**GPS camera drone for online sale**

**Who and why**
- For first-time pilots who want steady aerial video without building or tuning anything.
- Sold by an online brand. Parcel damage and crashes in the first week cause most returns.

**What it is**
- A four-rotor camera drone that holds position by GPS.
- 1080p video, streamed to a phone and saved on a microSD card.
- Flown from the phone or a hand controller.

**Targets**
- 50,000 a year. Retail $199; factory cost $70 without the battery.
- Ready to fly: 550 g at most.
- Without propellers it fits a carton tray 290 × 290 × 85 mm.
- At most 450 mm across its turning propellers, lengthways and sideways.
- 18 minutes of hover, drawing no more than 55 W.
- Full lift at least 1.8 times its weight, for gusts.

**Must fit**
- Our stock battery: 7.4 V, 2700 mAh, 105 × 34 × 15 mm, 113 g, with EC2 power plug and three-pole JST XH balance plug.

**Use and abuse**
- Dry weather, 0 to 40 °C, from paved ground.
- A 10 g landing on its feet does no damage.
- The packed product passes the ISTA 3A parcel test.
- No propeller may work loose in flight.
- The pilot can tell nose from tail by day and at dusk.
- Owners change battery and card without tools, and propellers and feet with simple hand tools.
- Radio rules: FCC Part 15 and the EU Radio Equipment Directive.

**Maker**
- A consumer-electronics factory with plastics and rubber moulding, die casting, CNC machining, sheet-metal work, extrusion, plate routing, painting, plating and board assembly. Regular suppliers cover motors, radios, cameras, cells, springs and fasteners.

The designer's answer:

**What the numbers ask for**

I measure from the rotor centre, with the nose toward −y and z up from the floor. I plan for 467 g with the battery. Each rotor then carries 0.467 × 9.81 / 4 = 1.15 N in hover. Eighteen minutes at 55 W takes 16.5 Wh of the battery's 20 Wh, so little is spare. A 10 g landing puts 46 N through the feet, and the battery alone pushes with 11 N.

**Four discs inside 450 mm**

Small propellers make a small carton but cost flight time. For the same lift, ideal hover power rises as the diameter falls. At 185 mm it is 4.8 W a rotor; at 127 mm it would be 7 W. With real blade and motor losses that adds some 20 W in all and cuts the flight to about 13 minutes. At the brief's limit, 207 mm propellers on a 242 mm square would fit and save about a tenth of the ideal power, but they need longer arms and larger shells. I choose 185 mm propellers on a 220 mm square. The discs clear each other by 35 mm and sweep 405 mm.

Folding arms would shrink the carton, but the rigid airframe is only 252 mm square without propellers. It fits the tray, so four hinges would buy nothing.

**Arms without a frame**

A carbon plate under a cover is stiff, but it adds a second structure, and carbon screens the GPS and the radios. Two ABS shells, 1.4 mm thick, form body and arms together. ABS is cheap, lets radio through and moulds flatter than glass-filled nylon. At 50,000 a year the moulds are justified.

The shells meet on a shallow conical seam. A 1 mm lip on the lower shell stands in a rebate of the upper one, so the halves stay in line. Four bosses at the arm roots locate the shells with 0.2 mm of play. Bosses further out have 0.6 mm, because two large mouldings never shrink quite alike. All sixteen screws enter from below; eight of them also hold the feet.

With the landing shared by four feet, each arm takes 11.5 N at 96 mm from its root, or 1.1 N m. The closed section there is about 17 × 18 mm, with a second moment near 2,400 mm⁴, which gives about 4 MPa. If the halves slide on each other in bending, the stress nearly triples. On one foot everything is four times higher, up to about 50 MPa, and ABS yields near 40. That case is a known weakness. The arms need thicker walls, built up on the outside because controllers and leads fill the inside, at the root and well beyond it, worked out with the halves free to slide; this takes some of the 83 g left under the mass limit and a little hover time. The body's hollow fairings overlap the arms at the root, so their walls must grow too.

**Lift and torque**

Brushed motors with gears are cheaper, but brushes and teeth wear, and wear comes back as returns. I use a bought brushless stator and magnet ring of size 1806, driving the propeller directly. At 1650 rpm/V it gives 5.8 mN m/A. Less 0.3 A of idling, 6 A gives 33 mN m without a pause and 12 A gives 68 at peak. I estimate 13 mN m in hover at 5,400 rpm and 30 mN m at full throttle.

The supply limits lift sooner than the motors do. Firmware must hold the four together to 27 A for seconds and 20 A for longer. At 20 A I estimate 245 g a rotor, or 2.1 times the weight.

Base and bell are turned from 6061 aluminium; castings would still need their bores machined. Two 3 × 6 × 2.5 mm bearings carry a 420 stainless shaft. The propellers are PA6-GF30, moulded over brass inserts, and screw onto M4 studs. The clockwise pair has left-hand threads, so drag tightens all four.

**A battery that cannot move**

The battery is the heaviest piece, so it lies low in the middle and slides in from the tail. Tray and lid form a channel 35.4 mm wide at the floor and 16.1 mm high. That leaves 1.1 mm above the battery for swelling.

A separate clip and a strap would be two more things to forget. Instead a foam pad in the hinged door presses the battery against buttresses at its nose. The same foam holds the latch against its keeper and pushes the freed door open. The latch is moulded into the door as a folded spring. The mated power plug lies in the door's hollow, on leads long enough to draw it out before parting it. There is no switch; the plug is the disconnect. The owner therefore stows a live plug with a hand between the rear propellers, so the firmware must hold all four rotors still until the pilot gives a separate start command, and again from landing until the plug is parted or a new command comes.

**Steady sensors, clear radio**

The motion sensor rides with a brass plate on four foam pads. With 6.3 g on 0.63 N/mm it rings at 50 Hz, below the rotors' 90 Hz in hover. The foam's stiffness is assumed.

The GPS receiver sits under the roof. So does the compass, 17 mm above the main board and its currents. Both aerials stand in feet, more than 100 mm from the battery. Radio and Wi-Fi are bought modules, which should shorten approval.

**Camera, card and colour**

A stabilised camera mount would give smoother video, but it adds motors and a delicate hanging part at this price. The camera is fixed in the chin. The card socket's mouth fills a window in the left flank, so a card cannot slip past it into the hull.

An amber window and nose trim mark the front by day. Each foot is amber polycarbonate round a light board, and its three-core lead carries a supply and two switched colours, so front and rear can differ at dusk.

**Wires, building and repair**

Past its speed controller, each arm carries three phase leads, a light lead and in two cases an aerial lead. A slotted rib keeps them below the seam while the roof goes on. Motors, speed controllers and main board are soldered into one set, which saves connectors and can be run on the bench first.

The lower shell takes the camera, video board, tray and lid, then the soldered set. The roof comes down with its sensors, followed by eight screws and the feet. Loops of lead let the roof or a foot be moved away and unplugged. The battery and its plugs follow, then the door and its hinge pin. For the parcel the power plug must be parted, or the boards would run the battery flat on the way. Propellers go on last and travel off the aircraft. A packed wrench, not in the model yet, is to hold the bell by its slots while a propeller is turned.

**Check against the brief**

- Carton tray: met, 252 × 252 × 74 mm.
- Across the propellers: met, 405 mm.
- Mass: met, 467 g before the arms are thickened, with 83 g left under the limit, of which the estimated lift allows 77 g.
- Hover for 18 minutes at 55 W: to be tested. I estimate 44 W for the motors, which leaves 11 W for everything else; thicker arms will take some of it.
- Lift of 1.8 times the weight: to be tested; estimated 2.1 with the thin arms. At 4 × 245 g of lift the aircraft may weigh 544 g, so the thicker arms must stay within that.
- Landing at 10 g: to be tested on four feet. Not met on one, where up to 50 MPa may crack an arm.
- First-week crashes: not shown. Thickened arms and propellers must go through crash trials.
- Parcel test: to be tested. Clamped battery and loose-packed propellers serve it.
- 0 to 40 °C, dry: to be tested. Controllers, stators and light boards need measuring on the first aircraft. The vents are open, so rain gets in.
- Battery and plugs: met for size. The leads bend tightly in the door's hollow, so stowing them is to be tested, with the power plug mated and parted.
- 1080p video, streaming and card: to be tested. The video processor's pins must be checked against its data sheet before boards are ordered.
- Steady video: not shown. The camera is glued to the shell without damping and tilts with it, so a soft mount and electronic steadying must be worked out before release.
- GPS hold, phone and hand control: to be tested.
- Propellers staying tight: to be tested. Drag tightens every thread, but a sharp throttle cut pulls the other way.
- Nose and tail: to be tested, by day and at dusk. The amber marks are small, and all four feet are amber too. If pilots confuse the ends, the rear feet must be moulded in another colour.
- Owner changes: to be tested for the card's reach by fingertip, for the propellers once the wrench is drawn, for the latch's force and for the feet, whose light boards, two with an aerial, must be moved across. Battery and card need no tool, propellers the wrench, feet a screwdriver.
- Paved ground: met, with only 6.5 mm under the chin. Grass will touch it.
- Radio rules: to be tested on the whole aircraft.
- Volume of 50,000: not shown. Moulded and stamped pieces suit it, but 200,000 each of motor bases, bells and shafts must be turned a year, and the machine time for them has to be worked out.
- Cost: not costed. Pieces and labour must be priced against the $70 before moulds are ordered. The frameless shells, fixed camera, bought modules and soldered set serve it.

Other trade-offs remain. A failed motor must be unsoldered. The centre of mass lies an estimated 4 mm forward, which loads the front rotors about 4 % more. The latch should free at about 4 N, but it may prove stiffer and must be tried on the first mouldings.

The model that follows still has the thin arms. Please don't release the aircraft for sale until they are thickened, the video is steadied and the firmware's hold on the rotors has been tried with the propellers off.

design.py (build123d, millimetres) builds the pieces and their assembly, and ends with product, the parts list, where each made piece names the folder of its shop programs. Its other words: bodies: what moves as one, the first standing still; joins: how the copies of a body hold; joints: a tree, each at 0 in the pose drawn; after: joints that move first; holds_by: the pair that keeps a setting, or hand, or load; lifted: off the floor for this move; stops: copies that meet at the end of a range; cables: drawn only; order: each copy with the way it comes from, and how far; show: about six seconds of the product at work; in_place: wound, tied or threaded where it sits; limbs: a latch, tab or flap that bends as part of its piece; yearly: how many are made in a year; spec: the ratings, loads, sizes and flows of such a product; drives: what moves each axis; tools: tool points with their payload; balances: it walks, flies, swims or balances. Part 1 of 3:

FILE: design.py
"""GPS camera quadcopter: two moulded shells, four brushless rotors, a 2S pack under the main board."""

import functools
import math

from build123d import *


# ---------------------------------------------------------------- airframe
PITCH = 220
WALL = 1.4
GAP, RUNNING_GAP = 0.15, 0.3  # round the window and the trim and at the door's seat; where the door passes the shells
SEAM_Z, SEAM_FALL = 37.5, 0.05  # the seam is a shallow cone: its tip, and its fall a millimetre of radius
LIP, LIP_TOP, LIP_STEP, LIP_PLAY, LIP_DRAFT = 1, 36.8, 0.75, 0.1, 2  # the lower shell's lip stands in a rebate of the upper one, this far inside the skin
BODY_MID = -10
# Half of the body's outline at the seam, nose to tail: x, y, and where the fairing of an arm carries that point.
OUTLINE = [
    (0, -85.8), (9, -85.2), (17, -82.7), (22.6, -77.7), (25.1, -70.5), (26, -63.5), (26.3, -57),
    (26.6, -51.3, 27, -52.6), (26.8, -46.5, 29, -50.2), (27, -42.3, 33, -50.2), (27.2, -38.8, 39, -52.6), (27.4, -36, 46.5, -56.7),
    (27.5, -33.7, 54, -58.8), (27.6, -31.6, 58, -56.6), (27.7, -29.4, 56.5, -51.5), (27.9, -26.8, 50, -43), (28.1, -23.4, 42, -34.4),
    (28.3, -19.2, 34.8, -27), (28.5, -14, 30.6, -19.5), (28.7, -7.5, 29.1, -10), (28.8, 0), (28.6, 7.5, 28.6, 9.5), (28.2, 14, 29.5, 18),
    (27.8, 19.2, 33.8, 25.8), (27.4, 23.2, 41.5, 33.9), (27.1, 26.2, 50, 43), (26.8, 28.6, 56.5, 51.5), (26.6, 30.7, 58, 56.6),
    (26.4, 32.8, 54, 58.8), (26.1, 35.1, 46, 56.3), (25.7, 37.8, 38, 52), (25.2, 41, 31, 49.7), (24.4, 44.8, 26, 49.7), (23.2, 49.3, 23, 51.8),
    (21.2, 54, 20.8, 55.3), (17.8, 59), (13, 62.7), (7, 65), (0, 65.8)]
DECK = [(-85, 42.5), (-75, 47.5), (-65, 51), (-50, 54.5), (-30, 57), (0, 58), (30, 57), (48, 54.8), (62, 51.5)]  # y, z
BELLY = [(-85, 22), (-62, 17.3), (-42, 13.8), (-25, 13), (0, 13), (20, 13.2), (42, 15), (64, 17.5)]
# Contours from the seam to the deck or the belly: shares of the height, the width, the length and the fairings.
UPPER_SIDE = [(0, 1, 1, 1), (0.15, 0.987, 0.997, 0.97), (0.29, 0.97, 0.994, 0.93), (0.41, 0.95, 0.991, 0.68), (0.52, 0.928, 0.987, 0.3),
              (0.67, 0.902, 0.983, 0.1), (0.82, 0.872, 0.978, 0.015), (0.94, 0.835, 0.97, 0), (1.01, 0.775, 0.952, 0), (1, 0.7, 0.915, 0),
              (1, 0.62, 0.85, 0), (1, 0.54, 0.76, 0), (1, 0.46, 0.65, 0), (1, 0.38, 0.53, 0)]
LOWER_SIDE = [(0, 1, 1, 1), (0.13, 0.99, 0.995, 0.97), (0.26, 0.977, 0.988, 0.93), (0.37, 0.96, 0.979, 0.68), (0.48, 0.937, 0.967, 0.27),
              (0.62, 0.9, 0.945, 0.06), (0.75, 0.84, 0.915, 0), (0.86, 0.745, 0.86, 0), (0.925, 0.6, 0.77, 0), (0.965, 0.44, 0.63, 0),
              (0.988, 0.28, 0.46, 0), (1, 0.12, 0.28, 0)]
SPINE = [(-58, 8, 50), (-55, 11, 54.5), (-50, 14, 58.3), (-41, 16.2, 63.5), (-30, 17.2, 68.7), (-18, 17.7, 72.2), (-5, 18, 74), (10, 18, 74),
         (25, 17.8, 71.7), (38, 16.8, 67.6), (47, 15, 62.6), (53.5, 12, 57), (58.5, 7, 50)]  # y, half width, top
SPINE_SECTION = [(1, 0), (0.86, 0.42), (0.71, 0.77), (0.55, 0.925), (0.3, 0.985)]
CHIN = [(32, 16, -83.4, -50), (28, 18, -83.5, -42), (23.5, 18.2, -82.4, -36), (19, 15.6, -81, -31), (15.5, 11.8, -79.8, -33),
        (12.5, 9.4, -78.9, -46), (9.6, 7.6, -78.1, -58), (7.5, 5.4, -77.3, -65), (6.5, 2.8, -75.6, -69)]  # z, half width, front, rear
CHIN_PLAN = [(0, 1), (0.33, 0.92), (0.64, 0.7), (0.9, 0.46), (1, 0.27), (0.9, 0.12), (0.66, 0.035), (0.34, 0.006), (0, 0)]

# A limb's frame: the origin on the motor's axis, u outward along the arm, v toward the nose or the tail.
ARM_ANGLE, ARM_V = 40, -7.5
ARM = [(-110, 7.4, 9.2, 8.2), (-96, 8.4, 9.5, 8.5), (-82, 7.9, 9, 8), (-68, 7.5, 8.5, 7.6), (-54, 7.1, 8.1, 7.3), (-41, 6.8, 7.8, 7.1),
       (-28, 6.6, 7.7, 7), (-15, 5.2, 7.2, 6.5)]  # u, half width, height and depth from the seam
ARM_SECTION = [(0, -0.9), (0.55, -0.86), (0.98, -0.66), (1.035, -0.33), (1, 0), (0.95, 0.33), (0.82, 0.63), (0.59, 0.86), (0.3, 0.97), (0, 1)]
POD_R, BEAK, FOOT_Z, FOOT_TAIL = 16, 2, 26, -32
POD_TAIL = {105: (-4.6, 15.2), 120: (-9.6, 12.6), 135: (-14.6, 8.4), 150: (-20.4, 3.9), 165: (-28, -0.2), 180: (-36, -3.6), 195: (-39.5, -7.8),
            210: (-35.5, -12), 225: (-26, -14.3), 240: (-15, -15.4), 255: (-6, -16)}  # where the tail carries the pod's circle
POD_BEAK = {0: 1, 15: 0.4, 345: 0.4, 30: 0.06, 330: 0.06}
# Contours of a pod: distance from the seam, radius, shares of the tail and the beak.
COLLAR = [(0, 16, 1, 1), (2.8, 15.9, 0.97, 0.97), (5.6, 15.75, 0.93, 0.93), (7.8, 15.6, 0.68, 0.87), (10, 15.45, 0.36, 0.8), (13.3, 15.25, 0.2, 0.66),
          (16.8, 14.95, 0.09, 0.47), (20.5, 14.65, 0.03, 0.24), (24.3, 14.3, 0, 0)]
SHOE = [(0, 16, 1, 1), (2.2, 15.88, 0.97, 0.98), (4.4, 15.7, 0.92, 0.96), (6.3, 15.4, 0.7, 0.94), (8.2, 14.8, 0.42, 0.94), (10.4, 13.4, 0.25, 1),
        (13, 11.8, 0.16, 0.9), (16, 10.4, 0.07, 0.5), (19.5, 9, 0.02, 0.15), (23.5, 7.2, 0, 0), (27.7, 4.7, 0, 0)]
COLLAR_BORE, COLLAR_Z = 26.6, 54
SEAT_Z, SEAT_D, SEAT_HOLE, SEAT_PLATE = 38, 24.4, 6.8, 2  # the motor's seat
SEAT_PEG, SEAT_PEG_ANGLES = (3.8, 1.5), (0, 90, 270)  # pegs for three of the base's notches; the leads fill the fourth
LEAD_HOLE, LEAD_HOLE_D = (-13.2, -9), 5.6  # passes the light's JST SH plug, 4.9 across its corners, and an aerial
COMB_U, COMB_SLOTS = -40.5, [(-4.7, 2.7), (-10.8, 1.1)]  # a rib that keeps the leads under the seam: v and width of its slots
ARM_SLOT, LOWER_SLOTS, SLOT_SIZE = (-66.5, -11.8), [(-90, -9.6), (-84, -3.6)], (10, 1.2)

WINDOW_Y, WINDOW_SIZE, WINDOW_Z, WINDOW_TILT, WINDOW_LEDGE = -35.3, (22, 32), 62.1, 24.6, 1.3
WINDOW_FLAT = 0.45  # a flat on the window's front tip, where its gate's vestige clears the shell
GATE_WIDTH, GATE_BORE = 9, 19  # the upper shell is fed by a bar across the window's opening, which is drilled out
BROW = [(0, -54.8), (7, -53.9), (12.3, -50.3), (15.3, -43), (16.6, -34), (16.5, -25), (13, -17), (0, -13)]
BROW_Z, BROW_TILT = 59.6, 11.5
BONNET, BONNET_RISE = [(11.5, -80.8), (12.5, -49)], 0.4
TRIM = [(21.1, -62.5), (20.7, -68.3), (19, -74.7), (15.3, -79.4), (8.8, -82), (0, -82.7)]
TRIM_WIDTH, TRIM_Y, TRIM_Z, TRIM_TILT = 3, -83.8, 41, 18
VENT_WIDTH = 1.1
# Rows of vents: x and y of the first slot and of the last, slant, first and last length, count.
VENTS = [((0, -30), (0, -22.8), 0, (7, 5), 4), ((7.3, -25), (7.3, -22.3), 20, (4.4, 4.4), 2), ((5.8, -19.6), (5, -9), 20, (6.6, 7.6), 5),
         ((5, -4.7), (5, -1.8), 0, (7.4, 7.4), 2), ((5, 2), (5, 8.4), -16, (7.6, 6.6), 3)]
# The microSD socket's mouth fills a window in the floor of a dish, so that a card cannot pass it and a fingertip reaches the card.
CARD_Y, CARD_WINDOW, CARD_SPAN, DISH_X, DISH_FLOOR, DISH_TOP = -6.5, 15.8, (18.1, 21.5), 21.3, 1.1, 22.4
RESET_AT = (18, -2.8)  # a small round recess in the belly
LENS_Z, LENS_Y, LENS_D, LENS_LENGTH, HOLDER, HOLDER_LENGTH = 16.5, -79.4, 8, 8, 9.5, 6.5
BEZEL_Z, BEZEL_SIZE, BEZEL_DEPTH = 17.7, (12, 16), 0.5  # an oblong recess round the lens

DOOR_EDGE = [(42.5, 5), (42.5, 19.8), (50.5, 26), (52.5, 34.4)]  # y, z
DOOR_HALF, TONGUE_HALF, TONGUE_Z = 24.5, 18.5, 45
HINGE_Y, HINGE_Z, KNUCKLE_R, KNUCKLE_HALF, CHEEK_HALF = 42.5, 17, 2.1, 7, 13.5
PIN_D, PIN_LENGTH, KNUCKLE_BORE = 1.5, 24, 1.7  # a pin that is knurled at one end
# The latch is a flat folded spring: two legs run in from the door to a bar, and a third runs back out to the ribbed thumb pad.
LATCH_HALF, LATCH_SLIT, LATCH_LEG, LATCH_THICK, LATCH_TOP, LATCH_BAR = 5.5, 1.3, 4, 1.7, 44, (46.6, 50.5)
SILL_Z, THUMB_TRAVEL, CATCH_Y, BARB, BARB_HALF = 34.8, 2, 62.7, 1.2, 3.5
THUMB_RIBS, THUMB_RIB, THUMB_LEDGE = (37.3, 39.1, 40.9), 0.5, 2  # the top rib is a ledge to press down on
# A grid of ribs in the door backs a foam pad, which presses the pack against the buttresses and throws the freed door open
CUSHION, CUSHION_Z, CUSHION_SQUEEZE = (20, 7, 3), 27.8, 0.8
GRID_RIB, GRID_COLUMNS, GRID_TOP, GRID_CELL = 0.9, 4, 30.9, 3.6  # the last is the height of the upper cells
GRID_FILLET, LATCH_FILLET = 0.7, 0.35  # half the wall; a quarter at the latch's thicker root, so that the outside doesn't sink
DOOR_SWING, DOOR_ON_FLOOR, LATCH_SWING = 143, 71, 7.5

# ---------------------------------------------------------------- fastenings
SHELL_SCREW, BOARD_SCREW = 1.7, 1.4  # thread-forming, cross recess
SHELL_PILOT, BOARD_PILOT, SHELL_HOLE, BOARD_HOLE, HEAD_BORE = 1.3, 1.1, 1.9, 1.6, 3.9
FOOT_PILOT = 1.2  # for the light boards' screws: the feet's polycarbonate cracks round a tighter one
BOSS_D, SOCKET_D, WEB = 3.8, 6.4, 1.6
# The four root bosses locate the shells. Further out, sockets and holes have room for the two mouldings' unlike shrinkage
ROOT_PLAY, FAR_PLAY, FAR_HOLE = 0.2, 0.6, 2.2
ROOT_BOSS, MID_BOSS, NECK_BOSS, BEAK_BOSS = (-110, -2.2, 34), (-48.5, -8.2, 31), (-19.5, -6, 29.5), (15.2, 0)  # u, v, z of the joint
FOOT_SEAT_Z, FOOT_SPIGOT = 23.6, (3.3, 1)  # two spigots locate each foot
LEAD_IN = 0.3
DRAFT, SLIDE_REACH = 0.6, 150  # degrees on ribs and bosses; how far out the side holes are cut
SHUT_OFF = 3.5  # degrees on an edge along which steel shuts on steel

# ---------------------------------------------------------------- motor, size 1806; heights from its seat
MOTOR_D, FLANGE, TUBE_D, TUBE_TOP, STEP_D = 23, 3, 8, 11.8, 9.4
MOTOR_HOLES = [(8, 45), (6, 135), (8, 225), (6, 315)]  # the 16 and 12 mm pattern of M2 screws: radius, angle
MOTOR_SCREW, MOTOR_WASHER = (2, 5), (5, 0.3)
NOTCH_WIDTH, NOTCH_R = 4, 7.5
BEARING_BORE, BEARING_D, BEARING_WIDTH, RING_D, LAND_D, SHIM = 3, 6, 2.5, 4.2, 5.2, 0.2  # MR63; shims are picked for 0.05 of end play
STATOR_D, STATOR_Z, STACK, SLOTS, POLES, TOOTH = 18, 5, 6, 12, 14, 1.5
RING_Z, RING_TOP, RING_BORE, MAGNET_BORE = 3.4, 12, 21.4, 18.6
SPIGOT_Z, BELL_BORE, BELL_EDGE, BELL_TOP, BELL_FLAT_R = 11.1, 19.4, 14.4, 18, 4
BELL_UNDER = [(9.7, 13), (6, 14.8)]
BELL_FLOOR, BELL_SLOT, BELL_SLOT_R, BELL_CUT_R, BELL_CUT_AT = 13.2, 2.2, 7.6, 8, 14.6
SEAT_FIT, PRESS, BEARING_SEAT = 4.5, 0.04, 5.99
COLLET_D, COLLET_TOP, STUD_D, STUD_PITCH, STUD_TOP, SHAFT_END = 6.4, 18.8, 4, 0.7, 30, -1.8  # an M4 stud
RELIEF_D, RELIEF = 3, 1.5
CLIP_GROOVE, CLIP_D, CLIP = 2.3, 6, 0.6  # DIN 6799

# ---------------------------------------------------------------- propeller; heights from the hub's foot
HUB_D, HUB_HEIGHT, BLADE_Z = 11.5, 17.5, 4.8
CAMBER = 0.04  # of the chord
NUT_D, NUT_LENGTH, NUT_FLATS, NUT_DEPTH, NUT_CORE = 5.4, 14, 6.2, 13, 3.24  # a closed-end insert, and its thread's minor diameter
# Radius, leading and trailing edge across, their heights over the blade's plane, thickness.
BLADE = [(2.5, 4, -3.6, 0, 0, 4), (6, 5.4, -4.6, 0, 0, 3.8), (9, 6, -4.8, 0.8, -1, 3.2), (13, 6.5, -5.8, 1.7, -2.8, 2.7), (17, 7, -10.6, 2.1, -4.6, 2.3),
         (22, 7.3, -14.4, 2.3, -5.8, 2.1), (29, 7.6, -14.3, 2.3, -5.7, 1.9), (39, 7.7, -12.5, 2.1, -4.6, 1.7), (50, 7.2, -10.8, 1.9, -3.3, 1.6),
         (61, 6.1, -9.1, 1.7, -2.1, 1.4), (72, 4.5, -7.4, 1.5, -1.1, 1.3), (81, 2.9, -6.3, 1.3, -0.4, 1.2), (87, 1.6, -5.5, 1.2, 0, 1.1),
         (90.8, 0.4, -4.7, 1.1, 0.3, 1.1), (92.5, -1.2, -3.2, 0.9, 0.6, 1)]
# Rotors: the signs of x and y, and the angle of the blades. Where the signs agree the rotor turns anticlockwise.
ROTORS = {"rear left": (1, 1, 45.8), "front right": (-1, -1, 45.8), "rear right": (-1, 1, 132.2), "front left": (1, -1, 132.9)}
BELL_TURNS = (0, 60, 60, 0)

# ---------------------------------------------------------------- inside
PACK, PACK_FRONT, BUTTRESS_X, BUTTRESS_Z = (34, 105, 15), -62, 9, 33
TRAY_Z, TRAY_FLOOR, TRAY_WALL, TRAY_HALF, TRAY_REAR, RAIL_SPANS = 22.6, 1, 1.2, 17.7, 40, [(-46, 8), (15.4, 37)]
RAIL_FILLET, RAIL_LEDGE = 0.6, 0.9  # round each rail's foot, and the floor that carries it
LID_Z, LID_WALL, LID_SPAN, LID_RIB_X = 39.7, 0.9, (-60, 43), 15.5  # the bay's lid lies on the tray's rails, under the main board, and leaves the pack room to swell
RAMP, LID_RAMP_HALF = (3, 1.7), 10  # floor and lid open out toward the door: length, rise
TRAY_EARS = [(sx * 20.9, y) for sx in (1, -1) for y in (17, -24)]
AERIAL_D, AERIAL_LENGTH, AERIAL_HOLE, AERIAL_CORNERS = 3, 26, 3.2, [(-1, 1), (1, -1)]  # upright in two feet, far from the pack: control, video
MAIN_Z, MAIN_THICK, MAIN_HALF = 42, 1.2, 22
MAIN_OUTLINE = [(12, -76.5), (MAIN_HALF, -56), (MAIN_HALF, 43.5), (20.5, 45)]
MAIN_HOLES = [(sx * 19.8, y) for sx in (1, -1) for y in (41, 11.7, -50)]
TIE_X, TIE_SPAN, TIE_SIZE, TIE_SLOT = 12.4, (39.8, 45), (2.5, 1), (3.2, 1.4)  # a cable tie binds the battery leads to the main board's rear edge
CAN_AT, CAN_SIZE, CAN_HEIGHT, CAN_SHEET = (0, 28), (25, 19), 3.6, 0.2
CAN_RELIEF = 0.5  # the can stands on its two soldered sides; its front and rear end this far above the board's tracks
RADIO_AT, RADIO_SIZE, WIFI_AT, WIFI_SIZE, MODULE_HEIGHT = (2, 8.5), (22, 16), (0, -50), (22, 20), 3.2
SENSOR_AT, SENSOR_SIZE, THIN_BOARD = (0, -11), (20, 19), 1
# The sensor board rides with a brass plate, 6.3 g together, on four pads of soft foam: 0.63 N/mm and 50 Hz, under the rotors' 90 Hz in hover.
DAMPER, DAMPER_SIZE, DAMPER_PITCH, WEIGHT, WEIGHT_R, FOAM_R = 3, (4, 4), (14, 14), 1.5, 1, 0.6
BAROMETER_AT, BAROMETER_SIZE, FOAM_SIZE, FOAM_WINDOW, FOAM_FRAME, FOAM_COVER = (4.9, 3.4), (3, 5, 1), (10.2, 12.2), (4, 6), 1.5, 2
VIDEO_Z, VIDEO_HALF, VIDEO_SPAN, VIDEO_TAB = 18.3, 13, (-42, 30), (21.4, 15.3)
VIDEO_HOLES = [(sx * 8.2, y) for sx in (1, -1) for y in (27, -37)]
ESC_U, ESC_Z, ESC_SIZE, ESC_RIBS = -81, 31.2, (40, 10.4), (-96, -65)
LIGHT_Z, LIGHT_D, LIGHT_HOLES = 20, 18, [(0, 6), (0, -6)]
ROOF_Z, GPS_Y, GPS_SIZE, PATCH = 61, 13, (25, 36), (25, 4)
GPS_HOLES = [(0, GPS_Y + 15.5), (0, GPS_Y - 15.5)]
COMPASS_Y, COMPASS_SIZE = -11.5, (22, 11)
COMPASS_HOLES = [(8.5, COMPASS_Y), (-8.5, COMPASS_Y)]
LINER_Z, LINER_SHEET, LINER_HALF, LINER_SPAN, LINER_R, LINER_RIB = 54, 0.3, 18.4, (-20, 36), 1.5, 17.4
PAD_D, PAD_HEIGHT, PAD_STEM, PAD_NECK, PAD_BARB, TIP_FLOOR = 8.6, 2, 4, 4.1, 2, 4
FOOT_GATE, PAD_GROOVE = (2.9, 1.2), (1.6, 0.6)  # the foot's gate on its tip: radius, diameter; the pad's groove for its vestige: width, depth
PLUG_AT, PLUG_LENGTHS, PLUG_SIZE, PLUG_PITCH = (0, 54.5, 34), (9, 13), (10, 5), 4.6  # EC2: what shows of the pack's half, and the aircraft's
BALANCE_AT, BALANCE_SIZE, BALANCE_FLANGE, BALANCE_PITCH = (13.1, 48.5, 27.1), (7.5, 7.3, 4.1), 9.8, 2.5  # JST XHP-3

# Where leads meet the boards; along the main board's edges by y, at the rear (1) and at the front (-1)
ARM_AMPS, PACK_AMPS = 12, 27
BATTERY_LEAD, BATTERY_PADS = 2.3, {"plus": (-8, 41.5), "minus": (-1, 41.5)}
POWER_X, POWER_Y = 19.6, {1: (25, 30), -1: (-20, -25)}
SIGNAL_Y, LIGHT_Y, HARNESS_Y = {1: 17, -1: -32.5}, {1: 6, -1: -41}, -10
TOP_SOCKETS = {"sensor": (0, -28), "gps": (9, -31), "compass": (-9, -31)}
VIDEO_SOCKET_Y, SOCKET_AXIS, SOCKET_TOP = -19.5, 1.5, 6.3  # JST SH, 1.0 pitch, with its plug
ESC_PADS, ESC_END = {"plus": -3.3, "signal": 0, "minus": 3.3}, 18.2
LIGHT_SOCKET_U, COMPASS_SOCKET_X = -5.2, -2.5
CORES = ("red", "black", "yellow", "white")

UP = (Align.CENTER, Align.CENTER, Align.MIN)
DOWN = (Align.CENTER, Align.CENTER, Align.MAX)
POD = Location((PITCH / 2, PITCH / 2, 0), (0, 0, ARM_ANGLE))
WINDOW_SEAT = Plane(Location((0, WINDOW_Y, WINDOW_Z), (WINDOW_TILT, 0, 0)))
WINDOW_FRONT = WINDOW_Y - WINDOW_SIZE[1] / 2 + WINDOW_FLAT
TRIM_SEAT = Plane(Location((0, TRIM_Y, TRIM_Z), (TRIM_TILT, 0, 0)))
MOTOR_SCREWS = [(r * math.cos(math.radians(a)), r * math.sin(math.radians(a))) for r, a in MOTOR_HOLES]
MAIN_TOP, PACK_Z, TONGUE_TOP = MAIN_Z + MAIN_THICK, TRAY_Z + TRAY_FLOOR, TONGUE_Z - RUNNING_GAP
PACK_REAR, SENSOR_Z = PACK_FRONT + PACK[1], MAIN_TOP + DAMPER + WEIGHT
PAD_Z = SEAM_Z - SEAM_FALL * PITCH / math.sqrt(2) - SHOE[-1][0] - PAD_HEIGHT
AERIAL_Z = PAD_Z + PAD_NECK + PAD_BARB
STOP_Y = PACK_REAR - CUSHION_SQUEEZE + CUSHION[2]


# ================================================================ sculpted bodies
def seam(x, y):
    return SEAM_Z - SEAM_FALL * math.hypot(x, y)


def on_limb(u, v, z=0, sx=1, sy=1):
    """A point of a limb's frame in the product's."""
    p = (POD * Pos(u, v)).position
    return sx * p.X, sy * p.Y, z


def limb_seam(u, v):
    return seam(*on_limb(u, v)[:2])


def along(rows, x):
    """The value at x on a smooth curve through rows (x, value)."""
    k = max(0, min(len(rows) - 2, sum(r[0] <= x for r in rows) - 1))
    (x0, a), (x1, b) = rows[k], rows[k + 1]
    (xp, p), (xq, q) = rows[max(k - 1, 0)], rows[min(k + 2, len(rows) - 1)]
    t = (x - x0) / (x1 - x0)
    return a + (b - a) * t * t * (3 - 2 * t) + (x1 - x0) * t * (1 - t) * ((b - p) / (x1 - xp) * (1 - t) - (q - a) / (xq - x0) * t)


def one_more(ring, neighbour):
    """The ring that lies a step beyond an end ring."""
    return [Vector(a) * 2 - Vector(b) for a, b in zip(ring, neighbour)]


def flowing(rings, steps=3):
    """Close-set rings on the smooth curves that the given ones steer, from the first to the last."""
    rings, out = [one_more(*rings[:2]), *rings, one_more(rings[-1], rings[-2])], []
    for k in range((len(rings) - 3) * steps + 1):
        i = min(k // steps, len(rings) - 4)
        t = k / steps - i
        w = [(1 - t) ** 3 / 6, (3 * t**3 - 6 * t * t + 4) / 6, (-3 * t**3 + 3 * t * t + 3 * t + 1) / 6, t**3 / 6]
        out.append([a * w[0] + b * w[1] + c * w[2] + d * w[3] for a, b, c, d in zip(*rings[i:i + 4])])
    return out


def skin(rings, wall=0, ends=(0, 0, 1)):
    """A loft steered by closed rings of points, or the room that lies a wall's thickness inside it. Its end faces are square to ends."""
    rings, ends, n = [[Vector(p) for p in r] for r in rings], Vector(ends), len(rings[0])
    if wall:
        way = lambda a, b, c: (c - b).normalized() + (b - a).normalized()
        rows = [one_more(*rings[:2]), *rings, one_more(rings[-1], rings[-2])]
        normals = [[way(r[j - 1], r[j], r[(j + 1) % n]).cross(way(low[j], r[j], high[j])).normalized() for j in range(n)]
                   for low, r, high in zip(rows, rings, rows[2:])]
        k = len(rings) // 2
        middle = sum(rings[k], Vector()) / n
        inward = math.copysign(wall, sum(v.dot(middle - p) for p, v in zip(rings[k], normals[k])))
        rings = [[p + v * inward for p, v in zip(r, vs)] for r, vs in zip(rings, normals)]
    for k in (0, -1):
        level = sum(p.dot(ends) for p in rings[k]) / n
        rings[k] = [p + ends * (level - p.dot(ends)) for p in rings[k]]
    return Solid.make_loft([Wire([Edge.make_spline(r, periodic=True, parameters=list(range(n + 1)))]) for r in flowing(rings)])


def both_sides(half):
    """A closed ring from its half; the first and the last point lie on x = 0."""
    return half + [(-x, *rest) for x, *rest in half[-2:0:-1]]


def body_rings(contours, crown):
    rings = []
    for rise, wide, long, flare in contours:
        half = []
        for x, y, *root in OUTLINE:
            dx, dy = ((root[0] - x) * flare, (root[1] - y) * flare) if root else (0, 0)
            z = seam(x + dx, y + dy)
            goal = along(crown, BODY_MID + (y - BODY_MID) * min(long, 0.95))
            half.append((x * wide + dx, BODY_MID + (y - BODY_MID) * long + dy, z + (goal - z) * rise))
        rings.append(both_sides(half))
    return rings


@functools.cache
def body(side, wall=0):
    """The body with the fairings of its arms: above the seam (1), below it (-1), or across it for the door (0)."""
    upper, lower = body_rings(UPPER_SIDE, DECK), body_rings(LOWER_SIDE, BELLY)
    rings = {1: [one_more(*upper[:2]), *upper], -1: [one_more(*lower[:2]), *lower], 0: upper[7:0:-1] + lower}
    return skin(rings[side], wall)


@functools.cache
def spine(wall=0):
    rings = []
    for y, half, top in SPINE:
        foot = min(along(DECK, y), top - 2.5)
        buried = [(half * a, y, foot - depth) for a, depth in ((0, 8), (0.55, 7.8), (1.02, 6.3), (1.08, 3))]
        rings.append(both_sides([*buried, *((half * a, y, foot + (top - foot) * h) for a, h in SPINE_SECTION), (0, y, top)]))
    return skin(rings, wall, (0, 1, 0))


@functools.cache
def chin(wall=0):
    rows = CHIN[:-1] if wall else CHIN
    return skin([both_sides([(half * a, front + (rear - front) * b, z) for a, b in CHIN_PLAN]) for z, half, front, rear in rows], wall)


def arm(side, wall=0):
    rings = []
    for u, half, high, deep in ARM:
        section = both_sides([(half * a, h * (high if side > 0 else -deep)) for a, h in ARM_SECTION])
        rings.append([(u, ARM_V + v, limb_seam(u, ARM_V + v) + z) for v, z in section])
    return skin(rings, wall, (1, 0, 0))


def pod_rings(side):
    rows, rings, level = COLLAR if side > 0 else SHOE, [], limb_seam(0, 0)
    for step, r, tail, beak in rows:
        ring = []
        for a in range(0, 360, 15):
            c, s = math.cos(math.radians(a)), math.sin(math.radians(a))
            tu, tv = POD_TAIL.get(a, (POD_R * c, POD_R * s))
            out = r + BEAK * beak * POD_BEAK.get(a, 0)
            u, v = out * c + (tu - POD_R * c) * tail, out * s + (tv - POD_R * s) * tail
            ring.append((u, v, level + (limb_seam(u, v) - level) * (1 - step / rows[-1][0]) + side * step))
        rings.append(ring)
    return rings


def pod(side, wall=0):
    rings = pod_rings(side)
    return skin([one_more(*rings[:2]), *rings], wall)


@functools.cache
def limb(side, wall=0):
    """An arm with its collar (1), or with its shoe and foot (-1)."""
    return arm(side, wall).fuse(pod(side, wall))


def four(shape):
    """A shape of the limb's frame at all four corners."""
    pair = [shape.moved(POD), shape.moved(POD).mirror(Plane.XZ)]
    return [solid for s in pair + [s.mirror(Plane.YZ) for s in pair] for solid in s.solids()]


def beyond(side, rise=0):
    """All that lies on the other side of the seam, or of a cone so much higher."""
    reach, back = 300, SEAM_Z - side * 80
    profile = [(0, seam(10, 0) + rise), (10, seam(10, 0) + rise), (reach, seam(reach, 0) + rise), (reach, back), (0, back)]
    return Solid.revolve(Face(Wire.make_polygon([(0, r, z) for r, z in profile])), 360, Axis.Z)


def inside_seam(inset, rise, doorway):
    """What lies more than inset inside the skin at the seam, up to rise above it, as far back as the doorway."""
    lean = math.tan(math.radians(LIP_DRAFT))

    def closed(ring, height, levels):
        ring, n = [Vector(x, y) for x, y, _ in ring], len(ring)
        normals = [Vector(0, 0, 1).cross((p - ring[j - 1]).normalized() + (ring[(j + 1) % n] - p).normalized()).normalized() for j, p in enumerate(ring)]
        outlines = [[p + v * (inset + (z - height(p.X, p.Y)) * lean) + Vector(0, 0, z) for p, v in zip(ring, normals)] for z in levels]
        return Solid.make_loft([Wire([Edge.make_spline(o, periodic=True, parameters=list(range(n + 1)))]) for o in outlines])

    def along_arm(z):
        edge = [p for p, in flowing([[Vector(u, half)] for u, half, *_ in ARM])]
        a, b = (Edge.make_spline([Vector(p.X, ARM_V + s * (p.Y - inset - (z - limb_seam(p.X, ARM_V)) * lean), z) for p in edge[:-1]]) for s in (1, -1))
        return Wire([a, Edge.make_line(a @ 1, b @ 1), b, Edge.make_line(b @ 0, a @ 0)])

    one_limb = Solid.make_loft([along_arm(z) for z in (29.5, 32, 35, 38.5)]).fuse(closed(pod_rings(1)[0], limb_seam, (28, 30, 32, 34)))
    whole = closed(body_rings(UPPER_SIDE, DECK)[0], seam, (32, 34, 36, 38)).fuse(*four(one_limb)) & beyond(1, rise)
    return whole - rib(0, 60, 26, 40, (2 * (DOOR_HALF + doorway), 26))


@functools.cache
def over_lower_shell():
    """All that lies over the seam and its lip, which stops short of the beaks and the doorway."""
    gaps = [*four(rib(BEAK_BOSS[0] + 2, 0, 26, 40, (10, 9))), block((-40, 40), (-40, 40), (LIP_TOP, 40))]
    return beyond(-1) - (inside_seam(LIP_STEP, LIP, 4) - gaps)


def peg(x, y, tip, root, d, draft=DRAFT):
    """A boss or a hole, d across at its tip and wider by its draft toward its root."""
    way = Plane((x, y, tip), z_dir=(0, 0, root - tip))
    return Solid.make_cone(d / 2, d / 2 + abs(root - tip) * math.tan(math.radians(draft)), abs(root - tip), way)


def spigot(x, y, tip, root, d):
    """A boss with a chamfer at its tip."""
    length, r = abs(root - tip), d / 2
    profile = [(0, 0), (r - LEAD_IN, 0), (r, LEAD_IN), (r + length * math.tan(math.radians(DRAFT)), length), (0, length)]
    return Solid.revolve(Face(Wire.make_polygon([(a, 0, z) for a, z in profile])), 360, Axis.Z).moved(Location(Plane((x, y, tip), z_dir=(0, 0, root - tip))))


def socket(x, y, floor, mouth, d, chamfer=LEAD_IN):
    """A blind hole with a chamfer at its mouth."""
    depth, r = abs(mouth - floor), d / 2
    wide = r + depth * math.tan(math.radians(DRAFT))
    profile = [(0, 0), (r, 0), (wide, depth - chamfer), (wide + chamfer + 0.3, depth + 0.3), (0, depth + 0.3)]
    return Solid.revolve(Face(Wire.make_polygon([(a, 0, z) for a, z in profile])), 360, Axis.Z).moved(Location(Plane((x, y, floor), z_dir=(0, 0, mouth - floor))))


def rib(x, y, tip, root, size):
    """A rib or a slot, size at its tip and wider by its draft toward its root."""
    more = 2 * abs(root - tip) * math.tan(math.radians(DRAFT))
    return Solid.make_loft([Wire.make_rect(size[0] + m, size[1] + m, Plane((x, y, z))) for z, m in ((tip, 0), (root, more))], ruled=True)


def block(xs, ys, zs):
    return Solid.make_box(xs[1] - xs[0], ys[1] - ys[0], zs[1] - zs[0], Plane((xs[0], ys[0], zs[0])))


def under(plane, by=0):
    """All that lies under a plane."""
    return Solid.make_box(200, 200, 60, plane).moved(Pos(plane.x_dir * -100 + plane.y_dir * -100 + plane.z_dir * (by - 60)))


# ================================================================ upper shell, window, trim
def window_prism(more):
    a, b = WINDOW_SIZE[0] / 2 + more, WINDOW_SIZE[1] / 2 + more
    half = [(0, -b), (0.55 * a, -0.9 * b), (0.92 * a, -0.56 * b), (a, 0), (0.88 * a, 0.57 * b), (0.5 * a, 0.91 * b), (0, b)]
    with BuildPart() as prism:
        with BuildSketch(Plane((0, WINDOW_Y, 50))):
            with BuildLine():
                Spline(both_sides(half), periodic=True)
            make_face()
        extrude(amount=30, dir=(0, 0, 1))
    return prism.part


def trim_prism(more, lean):
    """The trim's band, from its seat up and out past the shell; from the seat, its inner side and its ends lean out by so many degrees."""
    line = Edge.make_spline([Vector(p) for p in TRIM + [(-x, y) for x, y in TRIM[-2::-1]]])
    ticks = [(line @ (k / 20), (line % (k / 20)).cross(Vector(0, 0, 1)), (line % (k / 20)) * ((k == 20) - (k == 0))) for k in range(21)]
    wider = lambda p, z: more + (z - TRIM_Z - (p.Y - TRIM_Y) * math.tan(math.radians(TRIM_TILT))) * math.tan(math.radians(lean))
    with BuildPart() as prism:
        for z in (38, 58):
            with BuildSketch(Plane.XY.offset(z)):
                with BuildLine():
                    one = Spline([p + n * TRIM_WIDTH / 2 + (n + past) * wider(p, z) for p, n, past in ticks])
                    other = Spline([p - n * (TRIM_WIDTH + 1) + past * wider(p, z) for p, n, past in ticks])
                    Line(one @ 0, other @ 0)
                    Line(one @ 1, other @ 1)
                make_face()
        loft(ruled=True)
        split(bisect_by=TRIM_SEAT)
    return prism.part


@functools.cache
def upper_outside():
    slope = math.tan(math.radians(BROW_TILT))
    steps = [[(x * f, WINDOW_Y + (y - WINDOW_Y) * (1 + f) / 2, BROW_Z + (y - WINDOW_Y) * slope * (1 + f) / 2 - drop) for x, y in both_sides(BROW)] for f, drop in ((1, 0), (1.14, 6))]
    brow = Solid.make_loft([Wire([Edge.make_spline([Vector(p) for p in ring], periodic=True)]) for ring in steps], ruled=True)
    panel = Solid.extrude(Face(Wire.make_polygon([(x, y, 43) for x, y in BONNET + [(-x, y) for x, y in BONNET[::-1]]])), (0, 0, 15))
    with BuildPart() as whole:
        add(body(1))
        add(body(1).moved(Pos(0, 0, BONNET_RISE)) & panel)
        add(spine())
        add(brow)
        add(four(limb(1)))
    return whole.part


@functools.cache
def upper_room():
    """The hollow of the upper shell, less the bosses, ribs and ledges that stand in it."""
    top = 76
    with BuildPart() as room:
        add([body(1, WALL), spine(WALL), *four(limb(1, WALL))])
        add(inside_seam(LIP_STEP - LIP_PLAY, LIP + GAP, 3.5))
        for u, v, z in (ROOT_BOSS, MID_BOSS, NECK_BOSS):
            add(four(peg(u, v, z, z + 22, BOSS_D)), mode=Mode.SUBTRACT)
        add(four(rib(BEAK_BOSS[0] + 1, 0, 27, COLLAR_Z + 1, (5.2, 3.4))), mode=Mode.SUBTRACT)
        for u in ESC_RIBS:  # stiffeners across the arms' roofs
            add(four(rib(u + 5, ARM_V, limb_seam(u, ARM_V) + 5, 50, (0.9, 18))), mode=Mode.SUBTRACT)
        add([peg(x, y, ROOF_Z, top, BOSS_D - 0.6) for x, y in GPS_HOLES + COMPASS_HOLES], mode=Mode.SUBTRACT)
        add([rib(sx * (LINER_RIB + 1.5), sum(LINER_SPAN) / 2, LINER_Z, 62, (4, 4)).moved(Pos(0, dy)) for sx in (1, -1) for dy in (-24, 0, 24)], mode=Mode.SUBTRACT)
        add(rib(0, CATCH_Y + 2, TONGUE_Z - 1, 54, (2 * BARB_HALF + 1, 4)), mode=Mode.SUBTRACT)  # the latch's keeper: a flat on the tail's wall
        add(window_prism(1.1) - under(WINDOW_SEAT, -1.2), mode=Mode.SUBTRACT)
        bridges = [rib(sx * 7, -82, 38, 52, (1.2, 8)) for sx in (1, -1)] + [rib(sx * 21.5, -68, 38, 54, (8.6, 1.2)) for sx in (1, -1)]
        add([b - under(TRIM_SEAT, -1.1) for b in bridges], mode=Mode.SUBTRACT)
    return room.part


def upper_spigots():
    return [s for u, v, z in (ROOT_BOSS, MID_BOSS, NECK_BOSS) for s in four(spigot(u, v, z, z + 2.5, BOSS_D - 0.2))]


def upper_pilots():
    ends = [(*ROOT_BOSS, 9), (*MID_BOSS, 6), (*NECK_BOSS, 6), (*BEAK_BOSS, 28.6, 6)]
    pilots = [s for u, v, z, depth in ends for s in four(peg(u, v, z + depth, z - 1.4, SHELL_PILOT - 0.08))]
    return pilots + [peg(x, y, ROOF_Z + 4, ROOF_Z - 1, BOARD_PILOT - 0.06) for x, y in GPS_HOLES + COMPASS_HOLES]


def door_notch():
    return rib(0, 62, TONGUE_Z, 30, (2 * TONGUE_HALF, 2 * (62 - DOOR_EDGE[-1][0])))


def gate_bar():
    return (rib(0, WINDOW_Y, 70, 50, (WINDOW_SIZE[0] - 1.4, GATE_WIDTH)) & under(WINDOW_SEAT, -0.1)) - under(WINDOW_SEAT, -2.3)


def upper_openings():
    return [*four(peg(0, 0, COLLAR_Z - 0.7, COLLAR_Z + 3, COLLAR_BORE)), *four(rib(*ARM_SLOT, limb_seam(*ARM_SLOT) + 2.5, 48, SLOT_SIZE)),
            window_prism(GAP) - under(WINDOW_SEAT), window_prism(-WINDOW_LEDGE) - under(WINDOW_SEAT, -2), trim_prism(GAP, SHUT_OFF)]


def make_upper_shell():
    with BuildPart() as shell:
        add(upper_outside())
        add(upper_room(), mode=Mode.SUBTRACT)
        add(beyond(1), mode=Mode.SUBTRACT)
        add(upper_spigots())
        add([*upper_pilots(), door_notch()], mode=Mode.SUBTRACT)
        add(upper_openings(), mode=Mode.SUBTRACT)
        add(gate_bar() - Solid.make_cylinder(GATE_BORE / 2, 30, Plane((0, WINDOW_Y, 50))))
    return shell.part


def window_dome():
    return spine().moved(Pos(0, 0, 0.2)) & (window_prism(0) - block((-15, 15), (WINDOW_FRONT - 2, WINDOW_FRONT), (45, 85)))


def window_room():
    return spine(WALL) & window_prism(-WINDOW_LEDGE)


def make_window():
    with BuildPart() as window:
        add(window_dome())
        split(bisect_by=WINDOW_SEAT)
        add(window_room(), mode=Mode.SUBTRACT)
    return window.part


def make_nose_trim():
    with BuildPart() as trim:
        add(trim_prism(-0.1, -DRAFT))
        add(body(1).moved(Pos(0, 0, 0.3)), mode=Mode.INTERSECT)
    return trim.part


def make_roof_liner():
    with BuildPart() as liner:
        with BuildSketch():
            with Locations((0, sum(LINER_SPAN) / 2)):
                RectangleRounded(2 * LINER_HALF, LINER_SPAN[1] - LINER_SPAN[0], LINER_R)
        extrude(amount=LINER_SHEET)
    return liner.part


# ================================================================ lower shell, door, feet
def foot_zone(more=0):
    """The part of a lower limb that the foot takes."""
    return block((FOOT_TAIL - more, 25), (-22, 22), (-5, FOOT_Z + more))


def hinge_barrel(x0, x1, r):
    return Solid.make_cylinder(r, x1 - x0, Plane((x0, HINGE_Y, HINGE_Z), z_dir=(1, 0, 0)))


def hinge_core(tip, r):
    """The hole for the hinge pin, entered from +x: a short core with a lead-in, on a stout shank that passes under the belly."""
    shank = 20
    profile = [(tip, 0), (tip, r), (CHEEK_HALF - 0.6, r), (CHEEK_HALF - 0.2, r + 0.2), (shank, r + 0.3), (shank, 0)]
    core = Solid.revolve(Face(Wire.make_polygon([(x, 0, z) for x, z in profile])), 360, Axis.X)
    sections = [Wire.make_rect(side, side, Plane.YZ.offset(x)) for x, side in ((shank, 4), (SLIDE_REACH, 16))]
    return core.fuse(Solid.make_loft(sections, ruled=True)).moved(Pos(0, HINGE_Y, HINGE_Z))


def card_dish(wall=0):
    """The dish round the card's socket, or the wall that lies behind it."""
    low, sections = 11, []
    for x, half, top in ((DISH_X - DISH_FLOOR * bool(wall), CARD_WINDOW / 2 + 0.8, DISH_TOP), (DISH_X + 8, CARD_WINDOW / 2 + 3, DISH_TOP + 7)):
        size = 2 * (half + wall), top + wall * 0.6 + wall * (x > DISH_X) - low
        plane = Plane((x, CARD_Y, low + size[1] / 2), (0, 1, 0), (1, 0, -0.02 * bool(wall)))
        sections.append(Face(Wire.make_rect(*size, plane)))
    return Solid.make_loft([s.fillet_2d(2 + wall, s.vertices()).outer_wire() for s in sections], ruled=True)


def cheeks():
    r = KNUCKLE_R + 0.1
    with BuildPart() as pair:
        with BuildSketch(Plane.YZ.offset(KNUCKLE_HALF + 0.25)):
            with Locations((HINGE_Y, HINGE_Z)):
                Circle(r)
                Rectangle(2 * r, 2.6, align=UP[1:])
        extrude(amount=CHEEK_HALF - KNUCKLE_HALF - 0.25)
        fillet(pair.faces().sort_by(Axis.X)[-1].edges().sort_by(Axis.Z)[:-1], r - 0.3)
        mirror(about=Plane.YZ)
    return list(pair.solids())


def behind_door_edge(more, half, top):
    with BuildPart() as zone:
        with BuildSketch(Plane.YZ):
            Polygon(*[(y + more, z - more / 2) for y, z in DOOR_EDGE], (DOOR_EDGE[-1][0] + more, top), (90, top - 0.5), (90, DOOR_EDGE[0][1] - more / 2), align=None)
        extrude(amount=half, both=True)
    return zone.part


@functools.cache
def lower_outside():
    with BuildPart() as whole:
        add([body(-1), chin(), *four(limb(-1) - foot_zone())])
    return whole.part


@functools.cache
def lower_room():
    """The hollow of the lower shell, less the bosses and ribs that stand in it."""
    low = 5
    with BuildPart() as room:
        add([body(-1, WALL), chin(WALL), *four(limb(-1, WALL) - foot_zone(WALL))])
        for u, v, z in (ROOT_BOSS, MID_BOSS, NECK_BOSS):
            add(four(peg(u, v, z + 4, 18, SOCKET_D)), mode=Mode.SUBTRACT)
        add(four(rib(BEAK_BOSS[0], 0, 33, 24, (8, 5.6))), mode=Mode.SUBTRACT)
        add(four(rib(COMB_U, ARM_V, 35, 22, (0.9, 18)) - [rib(COMB_U, v, 28, 36, (3, width)) for v, width in COMB_SLOTS]), mode=Mode.SUBTRACT)
        add(card_dish(WALL), mode=Mode.SUBTRACT)
        for u in ESC_RIBS:
            add(four(rib(u, ARM_V, ESC_Z, 22, (1, 20))), mode=Mode.SUBTRACT)
        add([peg(x, y, MAIN_Z, 15, BOSS_D) for x, y in MAIN_HOLES], mode=Mode.SUBTRACT)
        add([rib(math.copysign(25.5, x), y, 33, 15, (9, 0.9)) for x, y in MAIN_HOLES if y < 0], mode=Mode.SUBTRACT)
        add([peg(x, y, TRAY_Z, 12, BOSS_D - 0.4) for x, y in TRAY_EARS], mode=Mode.SUBTRACT)
        add([peg(x, y, VIDEO_Z, 10, BOSS_D - 0.4) for x, y in VIDEO_HOLES], mode=Mode.SUBTRACT)
        add(peg(*RESET_AT, VIDEO_Z - 0.4, 10, 5), mode=Mode.SUBTRACT)
        for sx in (1, -1):  # buttresses for the pack's nose with ledges for the tray's, and ribs that carry the hinge's cheeks
            add([rib(sx * BUTTRESS_X, PACK_FRONT - y, BUTTRESS_Z, low, size) for y, size in ((0.8, (7, 0.9)), (6.1, (0.9, 10.4)))], mode=Mode.SUBTRACT)
            add(rib(sx * BUTTRESS_X, PACK_FRONT + 3.2, TRAY_Z, low, (0.9, 8)), mode=Mode.SUBTRACT)
            add(rib(sx * (TRAY_HALF + 3.5), RAIL_SPANS[0][1] - 1, TRAY_Z, 12, (12, 0.9)), mode=Mode.SUBTRACT)  # bears the tray where its rail ends
            add(rib(sx * (KNUCKLE_HALF + 2.5), HINGE_Y - 6, HINGE_Z + 2.4, 12, (1, 10)), mode=Mode.SUBTRACT)
        add(rib(0, HINGE_Y - 3.3, TRAY_Z, 12, (2 * CHEEK_HALF - 2, 1)), mode=Mode.SUBTRACT)  # bears the tray, and the open door's push
        for y in (LENS_Y + LENS_LENGTH + 1.2, LENS_Y + LENS_LENGTH + 4.4):  # the camera's cradle
            add(rib(0, y, LENS_Z + 2, low, (34, 1)) - rib(0, y, LENS_Z - HOLDER / 2, 25, (HOLDER + 0.2, 4)), mode=Mode.SUBTRACT)
    return room.part


def lower_stands():
    """Motor seats with their pegs, the heads of the main board's posts and the hinge's cheeks."""
    r, (d, high) = NOTCH_R + NOTCH_WIDTH / 2, SEAT_PEG
    pegs = [spigot(r * math.cos(math.radians(a)), r * math.sin(math.radians(a)), SEAT_Z + high, SEAT_Z - 0.5, d) for a in SEAT_PEG_ANGLES]
    return [*four(peg(0, 0, SEAT_Z, FOOT_Z + 0.5, SEAT_D, 1.5).fuse(*pegs)), *(peg(x, y, MAIN_Z, 32, BOSS_D - 0.2) for x, y in MAIN_HOLES), *cheeks()]


def lower_pilots():
    bosses = [(*ROOT_BOSS, ROOT_PLAY), (*MID_BOSS, FAR_PLAY), (*NECK_BOSS, FAR_PLAY)]
    sockets = [s for u, v, z, play in bosses for s in four(socket(u, v, z, limb_seam(u, v) + LIP, BOSS_D + play, 0.5))]
    ends = [(MAIN_HOLES, MAIN_Z, 4), (TRAY_EARS, TRAY_Z, 3.4), (VIDEO_HOLES, VIDEO_Z, 3.3)]
    return sockets + [peg(x, y, z - depth, z + 1, BOARD_PILOT - 0.06) for holes, z, depth in ends for x, y in holes]

def lower_openings():
    holes = [peg(0, 0, SEAT_Z - SEAT_PLATE, 20, SEAT_D - 2 * WALL, 1.5), peg(0, 0, SEAT_Z + 1, 30, SEAT_HOLE), peg(*LEAD_HOLE, FOOT_Z + 2, 20, LEAD_HOLE_D)]
    holes += [peg(x, y, SEAT_Z + 1, 35, 2.3) for x, y in MOTOR_SCREWS]
    holes += [peg(u, v, z - WEB, 15, HEAD_BORE) for u, v, z in (ROOT_BOSS, MID_BOSS)]
    holes += [peg(u, v, z + 0.5, z - 6, d) for u, v, z, d in ((*ROOT_BOSS, SHELL_HOLE), (*MID_BOSS, FAR_HOLE), (*NECK_BOSS, FAR_HOLE), (*BEAK_BOSS, 29.5, FAR_HOLE))]
    holes += [socket(u, v, FOOT_Z + FOOT_SPIGOT[1] + 0.2, FOOT_Z, FOOT_SPIGOT[0] + 0.2) for u, v in (NECK_BOSS[:2], BEAK_BOSS)]
    holes += [rib(u, v, 30.5, 20, SLOT_SIZE) for u, v in LOWER_SLOTS]
    with BuildPart() as vents:
        with BuildSketch(Plane.XY.offset(10)):
            for first, last, slant, lengths, count in VENTS:
                for k in range(count):
                    x, y, length = (a + (b - a) * k / (count - 1) for a, b in (*zip(first, last), lengths))
                    for sx in {1, -1} if x else {1}:
                        with Locations((sx * x, y)):
                            Rectangle(length, VENT_WIDTH, rotation=sx * slant)
        extrude(amount=7.5)
    with BuildPart() as doorway:
        add(behind_door_edge(0, DOOR_HALF, 36))
        for x0 in (KNUCKLE_HALF + 0.25, -CHEEK_HALF):
            add(block((x0, x0 + CHEEK_HALF - KNUCKLE_HALF - 0.25), (40, HINGE_Y + KNUCKLE_R + 0.1), (HINGE_Z, 30)), mode=Mode.SUBTRACT)
        add(cheeks(), mode=Mode.SUBTRACT)
        add(block((-KNUCKLE_HALF - 0.25, KNUCKLE_HALF + 0.25), (HINGE_Y - KNUCKLE_R - 0.3, 44), (5, 19.8)))
    return [*four(holes[0].fuse(*holes[1:])), *vents.solids(), peg(*RESET_AT, VIDEO_Z - 1.4, 10, 3), doorway.part]


def lower_side_holes():
    """What slides form: the lens hole in its bezel, the card's dish and window, and the hinge pin's holes."""
    with BuildPart() as lens:
        for y, more in ((-75, 0), (-SLIDE_REACH, 4)):
            with BuildSketch(Plane.XZ.offset(-y)), Locations((0, BEZEL_Z)):
                SlotOverall(BEZEL_SIZE[1] + more, BEZEL_SIZE[0] + more, rotation=90)
        loft(ruled=True)
        add(chin().moved(Pos(0, BEZEL_DEPTH)), mode=Mode.SUBTRACT)
        with BuildSketch(Plane.XY.offset(LENS_Z)):
            Polygon((0, -76.5), (LENS_D / 2 + 0.2, -76.5), (LENS_D / 2 + 0.25, -79), (LENS_D / 2 + 1.2, -81), (LENS_D / 2 + 1.3, -84), (0, -84), align=None)
        revolve(axis=Axis((0, 0, LENS_Z), (0, 1, 0)))
    (low, high), mouth = CARD_SPAN, DISH_X + 7.9
    with BuildPart() as card:
        add(card_dish())
        for sections in (((DISH_X - 2.4, CARD_WINDOW, low, high), (DISH_X + 1, CARD_WINDOW + 0.1, low - 0.05, high + 0.05)),
                         ((mouth, CARD_WINDOW + 6.2, 10.8, DISH_TOP + 7.1), (SLIDE_REACH, CARD_WINDOW + 8.6, 9.6, DISH_TOP + 8.3))):
            add(Solid.make_loft([Wire.make_rect(w, b - a, Plane((x, CARD_Y, (a + b) / 2), (0, 1, 0), (1, 0, 0))) for x, w, a, b in sections], ruled=True))
    pin = hinge_core(KNUCKLE_HALF - 1, PIN_D / 2 - 0.01)
    return [lens.part, card.part, pin, pin.mirror(Plane.YZ)]


def make_lower_shell():
    with BuildPart() as shell:
        add(lower_outside())
        add(lower_room(), mode=Mode.SUBTRACT)
        add(over_lower_shell(), mode=Mode.SUBTRACT)
        add(lower_stands())
        add(lower_pilots(), mode=Mode.SUBTRACT)
        add(lower_openings(), mode=Mode.SUBTRACT)
        add(lower_side_holes(), mode=Mode.SUBTRACT)
    return shell.part


def wedge(xs, ys, zs, lean):
    """A block whose sides lean out by so much at its rear."""
    plan = [(xs[0], ys[0]), (xs[1], ys[0]), (xs[1] + lean, ys[1]), (xs[0] - lean, ys[1])]
    return Solid.extrude(Face(Wire.make_polygon([(x, y, zs[0]) for x, y in plan])), (0, 0, zs[1] - zs[0]))


def door_zone():
    """The door's share of the tail: the tub behind the edge, a tongue up into the upper shell and the room of grid and latch, less the gap under the thumb pad."""
    with BuildPart() as zone:
        add(behind_door_edge(GAP, DOOR_HALF - GAP, TONGUE_TOP))
        add(block((-12, 12), (HINGE_Y + 1.5, 55), (19.5, LATCH_TOP + 0.4)))
        with Locations([(sx * (TONGUE_HALF - RUNNING_GAP + 5), 70, DOOR_EDGE[-1][1] - GAP / 2) for sx in (1, -1)]):
            Box(10, 60, 20, align=UP, mode=Mode.SUBTRACT)
        with Locations((0, 70, SILL_Z)):
            Box(2 * LATCH_HALF + LATCH_SLIT, 20, THUMB_TRAVEL, align=UP, mode=Mode.SUBTRACT)
    return zone.part


def inner_rib(profile, half, x=0):
    """A side profile, half wide each way at its front and wider by its draft toward the door's wall, in which it ends."""
    front, rear = min(y for y, _ in profile), max(y for y, _ in profile)
    with BuildPart() as fin:
        with BuildSketch(Plane.YZ.offset(x)):
            Polygon(*profile, align=None)
        extrude(amount=half + 1, both=True)
        add(wedge((x - half, x + half), (front, rear), (10, 50), (rear - front) * math.tan(math.radians(DRAFT))), mode=Mode.INTERSECT)
        add(body(0, WALL / 2), mode=Mode.INTERSECT)
    return fin.part


def drafted_bar(xs, zs, front, way):
    """A bar from its front back past the tail: a rib that grows by its draft (1), or a pocket that shrinks (-1)."""
    ends = (front, 0), (68, way * (68 - front) * math.tan(math.radians(DRAFT)))
    return Solid.make_loft([Wire.make_rect(xs[1] - xs[0] + 2 * m, zs[1] - zs[0] + 2 * m, Plane((sum(xs) / 2, y, sum(zs) / 2), (1, 0, 0), (0, 1, 0))) for y, m in ends], ruled=True)


def grid_cell(xs, zs):
    """A pocket between the grid's ribs, down to the door's wall."""
    with BuildPart() as cell:
        add(drafted_bar(xs, zs, STOP_Y - 0.5, -1) & body(0, WALL))
        fillet(cell.edges() - cell.faces().sort_by(Axis.Y)[0].edges(), GRID_FILLET)
    return cell.part


@functools.cache
def door_room():
    """The hollow of the door, less the grid behind the pack's cushion and the latch's spring."""
    half, wide = CUSHION[0] / 2, LATCH_HALF + LATCH_SLIT + LATCH_LEG
    pitch, shelf = (CUSHION[0] - GRID_RIB) / GRID_COLUMNS, GRID_TOP - GRID_RIB - GRID_CELL
    with BuildPart() as grid:
        add(drafted_bar((-half, half), (12, GRID_TOP), STOP_Y, 1))
        fillet(grid.edges().filter_by(lambda edge: edge.center().Z > GRID_TOP and edge.bounding_box().size.X < 1), GRID_FILLET + GRID_RIB)
    spring = drafted_bar((-wide, wide), (LATCH_TOP - LATCH_THICK, LATCH_TOP), LATCH_BAR[0], 1)
    with BuildPart() as room:
        add(body(0, WALL) & block((-50, 50), (HINGE_Y - 4, 70), (10, TONGUE_Z + 2)))
        for part, radius in ((grid.part, GRID_FILLET), (spring, LATCH_FILLET)):
            add(part, mode=Mode.SUBTRACT)
            wall = room.faces().sort_by(SortBy.AREA)[-1]
            fillet([edge for edge in wall.edges() if edge in room.edges(Select.LAST) and edge.center().Y > STOP_Y + 1], radius)
        add([grid_cell((GRID_RIB - half + k * pitch, (k + 1) * pitch - half), zs) for k in range(GRID_COLUMNS)
             for zs in ((HINGE_Z + KNUCKLE_R + 0.2, shelf - GRID_RIB), (shelf, GRID_TOP - GRID_RIB))])
    return room.part


def latch_slits():
    """Beside the latch's middle leg, with round ends at its bar."""
    slit = wedge((LATCH_HALF + 0.15, LATCH_HALF + LATCH_SLIT - 0.15), (LATCH_BAR[1], 70), (SILL_Z, 50), 0.2)
    slit = slit.fillet(0.45, slit.edges().filter_by(Axis.Z).sort_by(Axis.Y)[:2])
    return [slit, slit.mirror(Plane.YZ)]


def door_grooves():
    """They carry the shells' seam across the door."""
    groove = block((LATCH_HALF + 1, TONGUE_HALF + 1), (50, 70), (DOOR_EDGE[-1][1], SILL_Z + 0.1)) - body(0).moved(Pos(0, -0.35))
    return [groove, groove.mirror(Plane.YZ)]


def door_fittings():
    """The knuckle with its gusset, the latch's barb, the sill that ends the thumb pad's travel, and the pad's ribs."""
    crown, top, face = HINGE_Z + KNUCKLE_R, LATCH_TOP, CATCH_Y - 0.02
    gusset = inner_rib([(HINGE_Y, crown - 0.02), (STOP_Y + 1, crown + 0.04), (STOP_Y + 1, 12), (HINGE_Y, 12)], KNUCKLE_HALF + 0.1)
    sill = inner_rib([(CATCH_Y, SILL_Z - 0.05), (66, SILL_Z), (66, SILL_Z - 1.1), (CATCH_Y, SILL_Z - 1.05)], LATCH_HALF - 1)
    with BuildPart() as barb:
        with BuildSketch(Plane.YZ):
            Polygon((face + 1.2, top - 0.5), (face + 1.2, TONGUE_TOP - 0.1), (face, TONGUE_TOP - 0.05), (face - 0.1, TONGUE_Z + BARB), (face - 0.7, TONGUE_Z + BARB),
                    (face - 3.6, top - 0.5), align=None)
        extrude(amount=BARB_HALF, both=True)
    ridges = [body(0).moved(Pos(0, out)) & block((0.6 - LATCH_HALF, LATCH_HALF - 0.6), (60, 70), zs) - body(0).moved(Pos(0, -0.5))
              for out, zs in [*((THUMB_RIB, (z, z + 0.9)) for z in THUMB_RIBS), (THUMB_LEDGE, (top - 1.3, top - 0.1))]]
    return [hinge_barrel(-KNUCKLE_HALF - 1, KNUCKLE_HALF + 1, KNUCKLE_R), gusset, sill, barb.part, *ridges]


def cheek_notches():
    notch = wedge((KNUCKLE_HALF - 0.1, CHEEK_HALF + 0.35), (HINGE_Y - 3, HINGE_Y + KNUCKLE_R + 0.4), (10, 22), -0.1)
    return [notch, notch.mirror(Plane.YZ)]


def door_bore():
    return hinge_core(-KNUCKLE_HALF - 2, KNUCKLE_BORE / 2)


def make_battery_door():
    with BuildPart() as door:
        add(body(0))
        add(door_zone(), mode=Mode.INTERSECT)
        add(door_room(), mode=Mode.SUBTRACT)
        add(door_fittings())
        add(cheek_notches() + latch_slits() + door_grooves(), mode=Mode.SUBTRACT)
        add(door_bore(), mode=Mode.SUBTRACT)
    return door.part


def foam(size, thick, window=None):
    with BuildPart() as pad:
        with BuildSketch():
            RectangleRounded(*size, FOAM_R)
            if window:
                RectangleRounded(*window, FOAM_R, mode=Mode.SUBTRACT)
        extrude(amount=thick)
    return pad.part


def make_pack_cushion():
    return foam(CUSHION[:2], CUSHION[2])
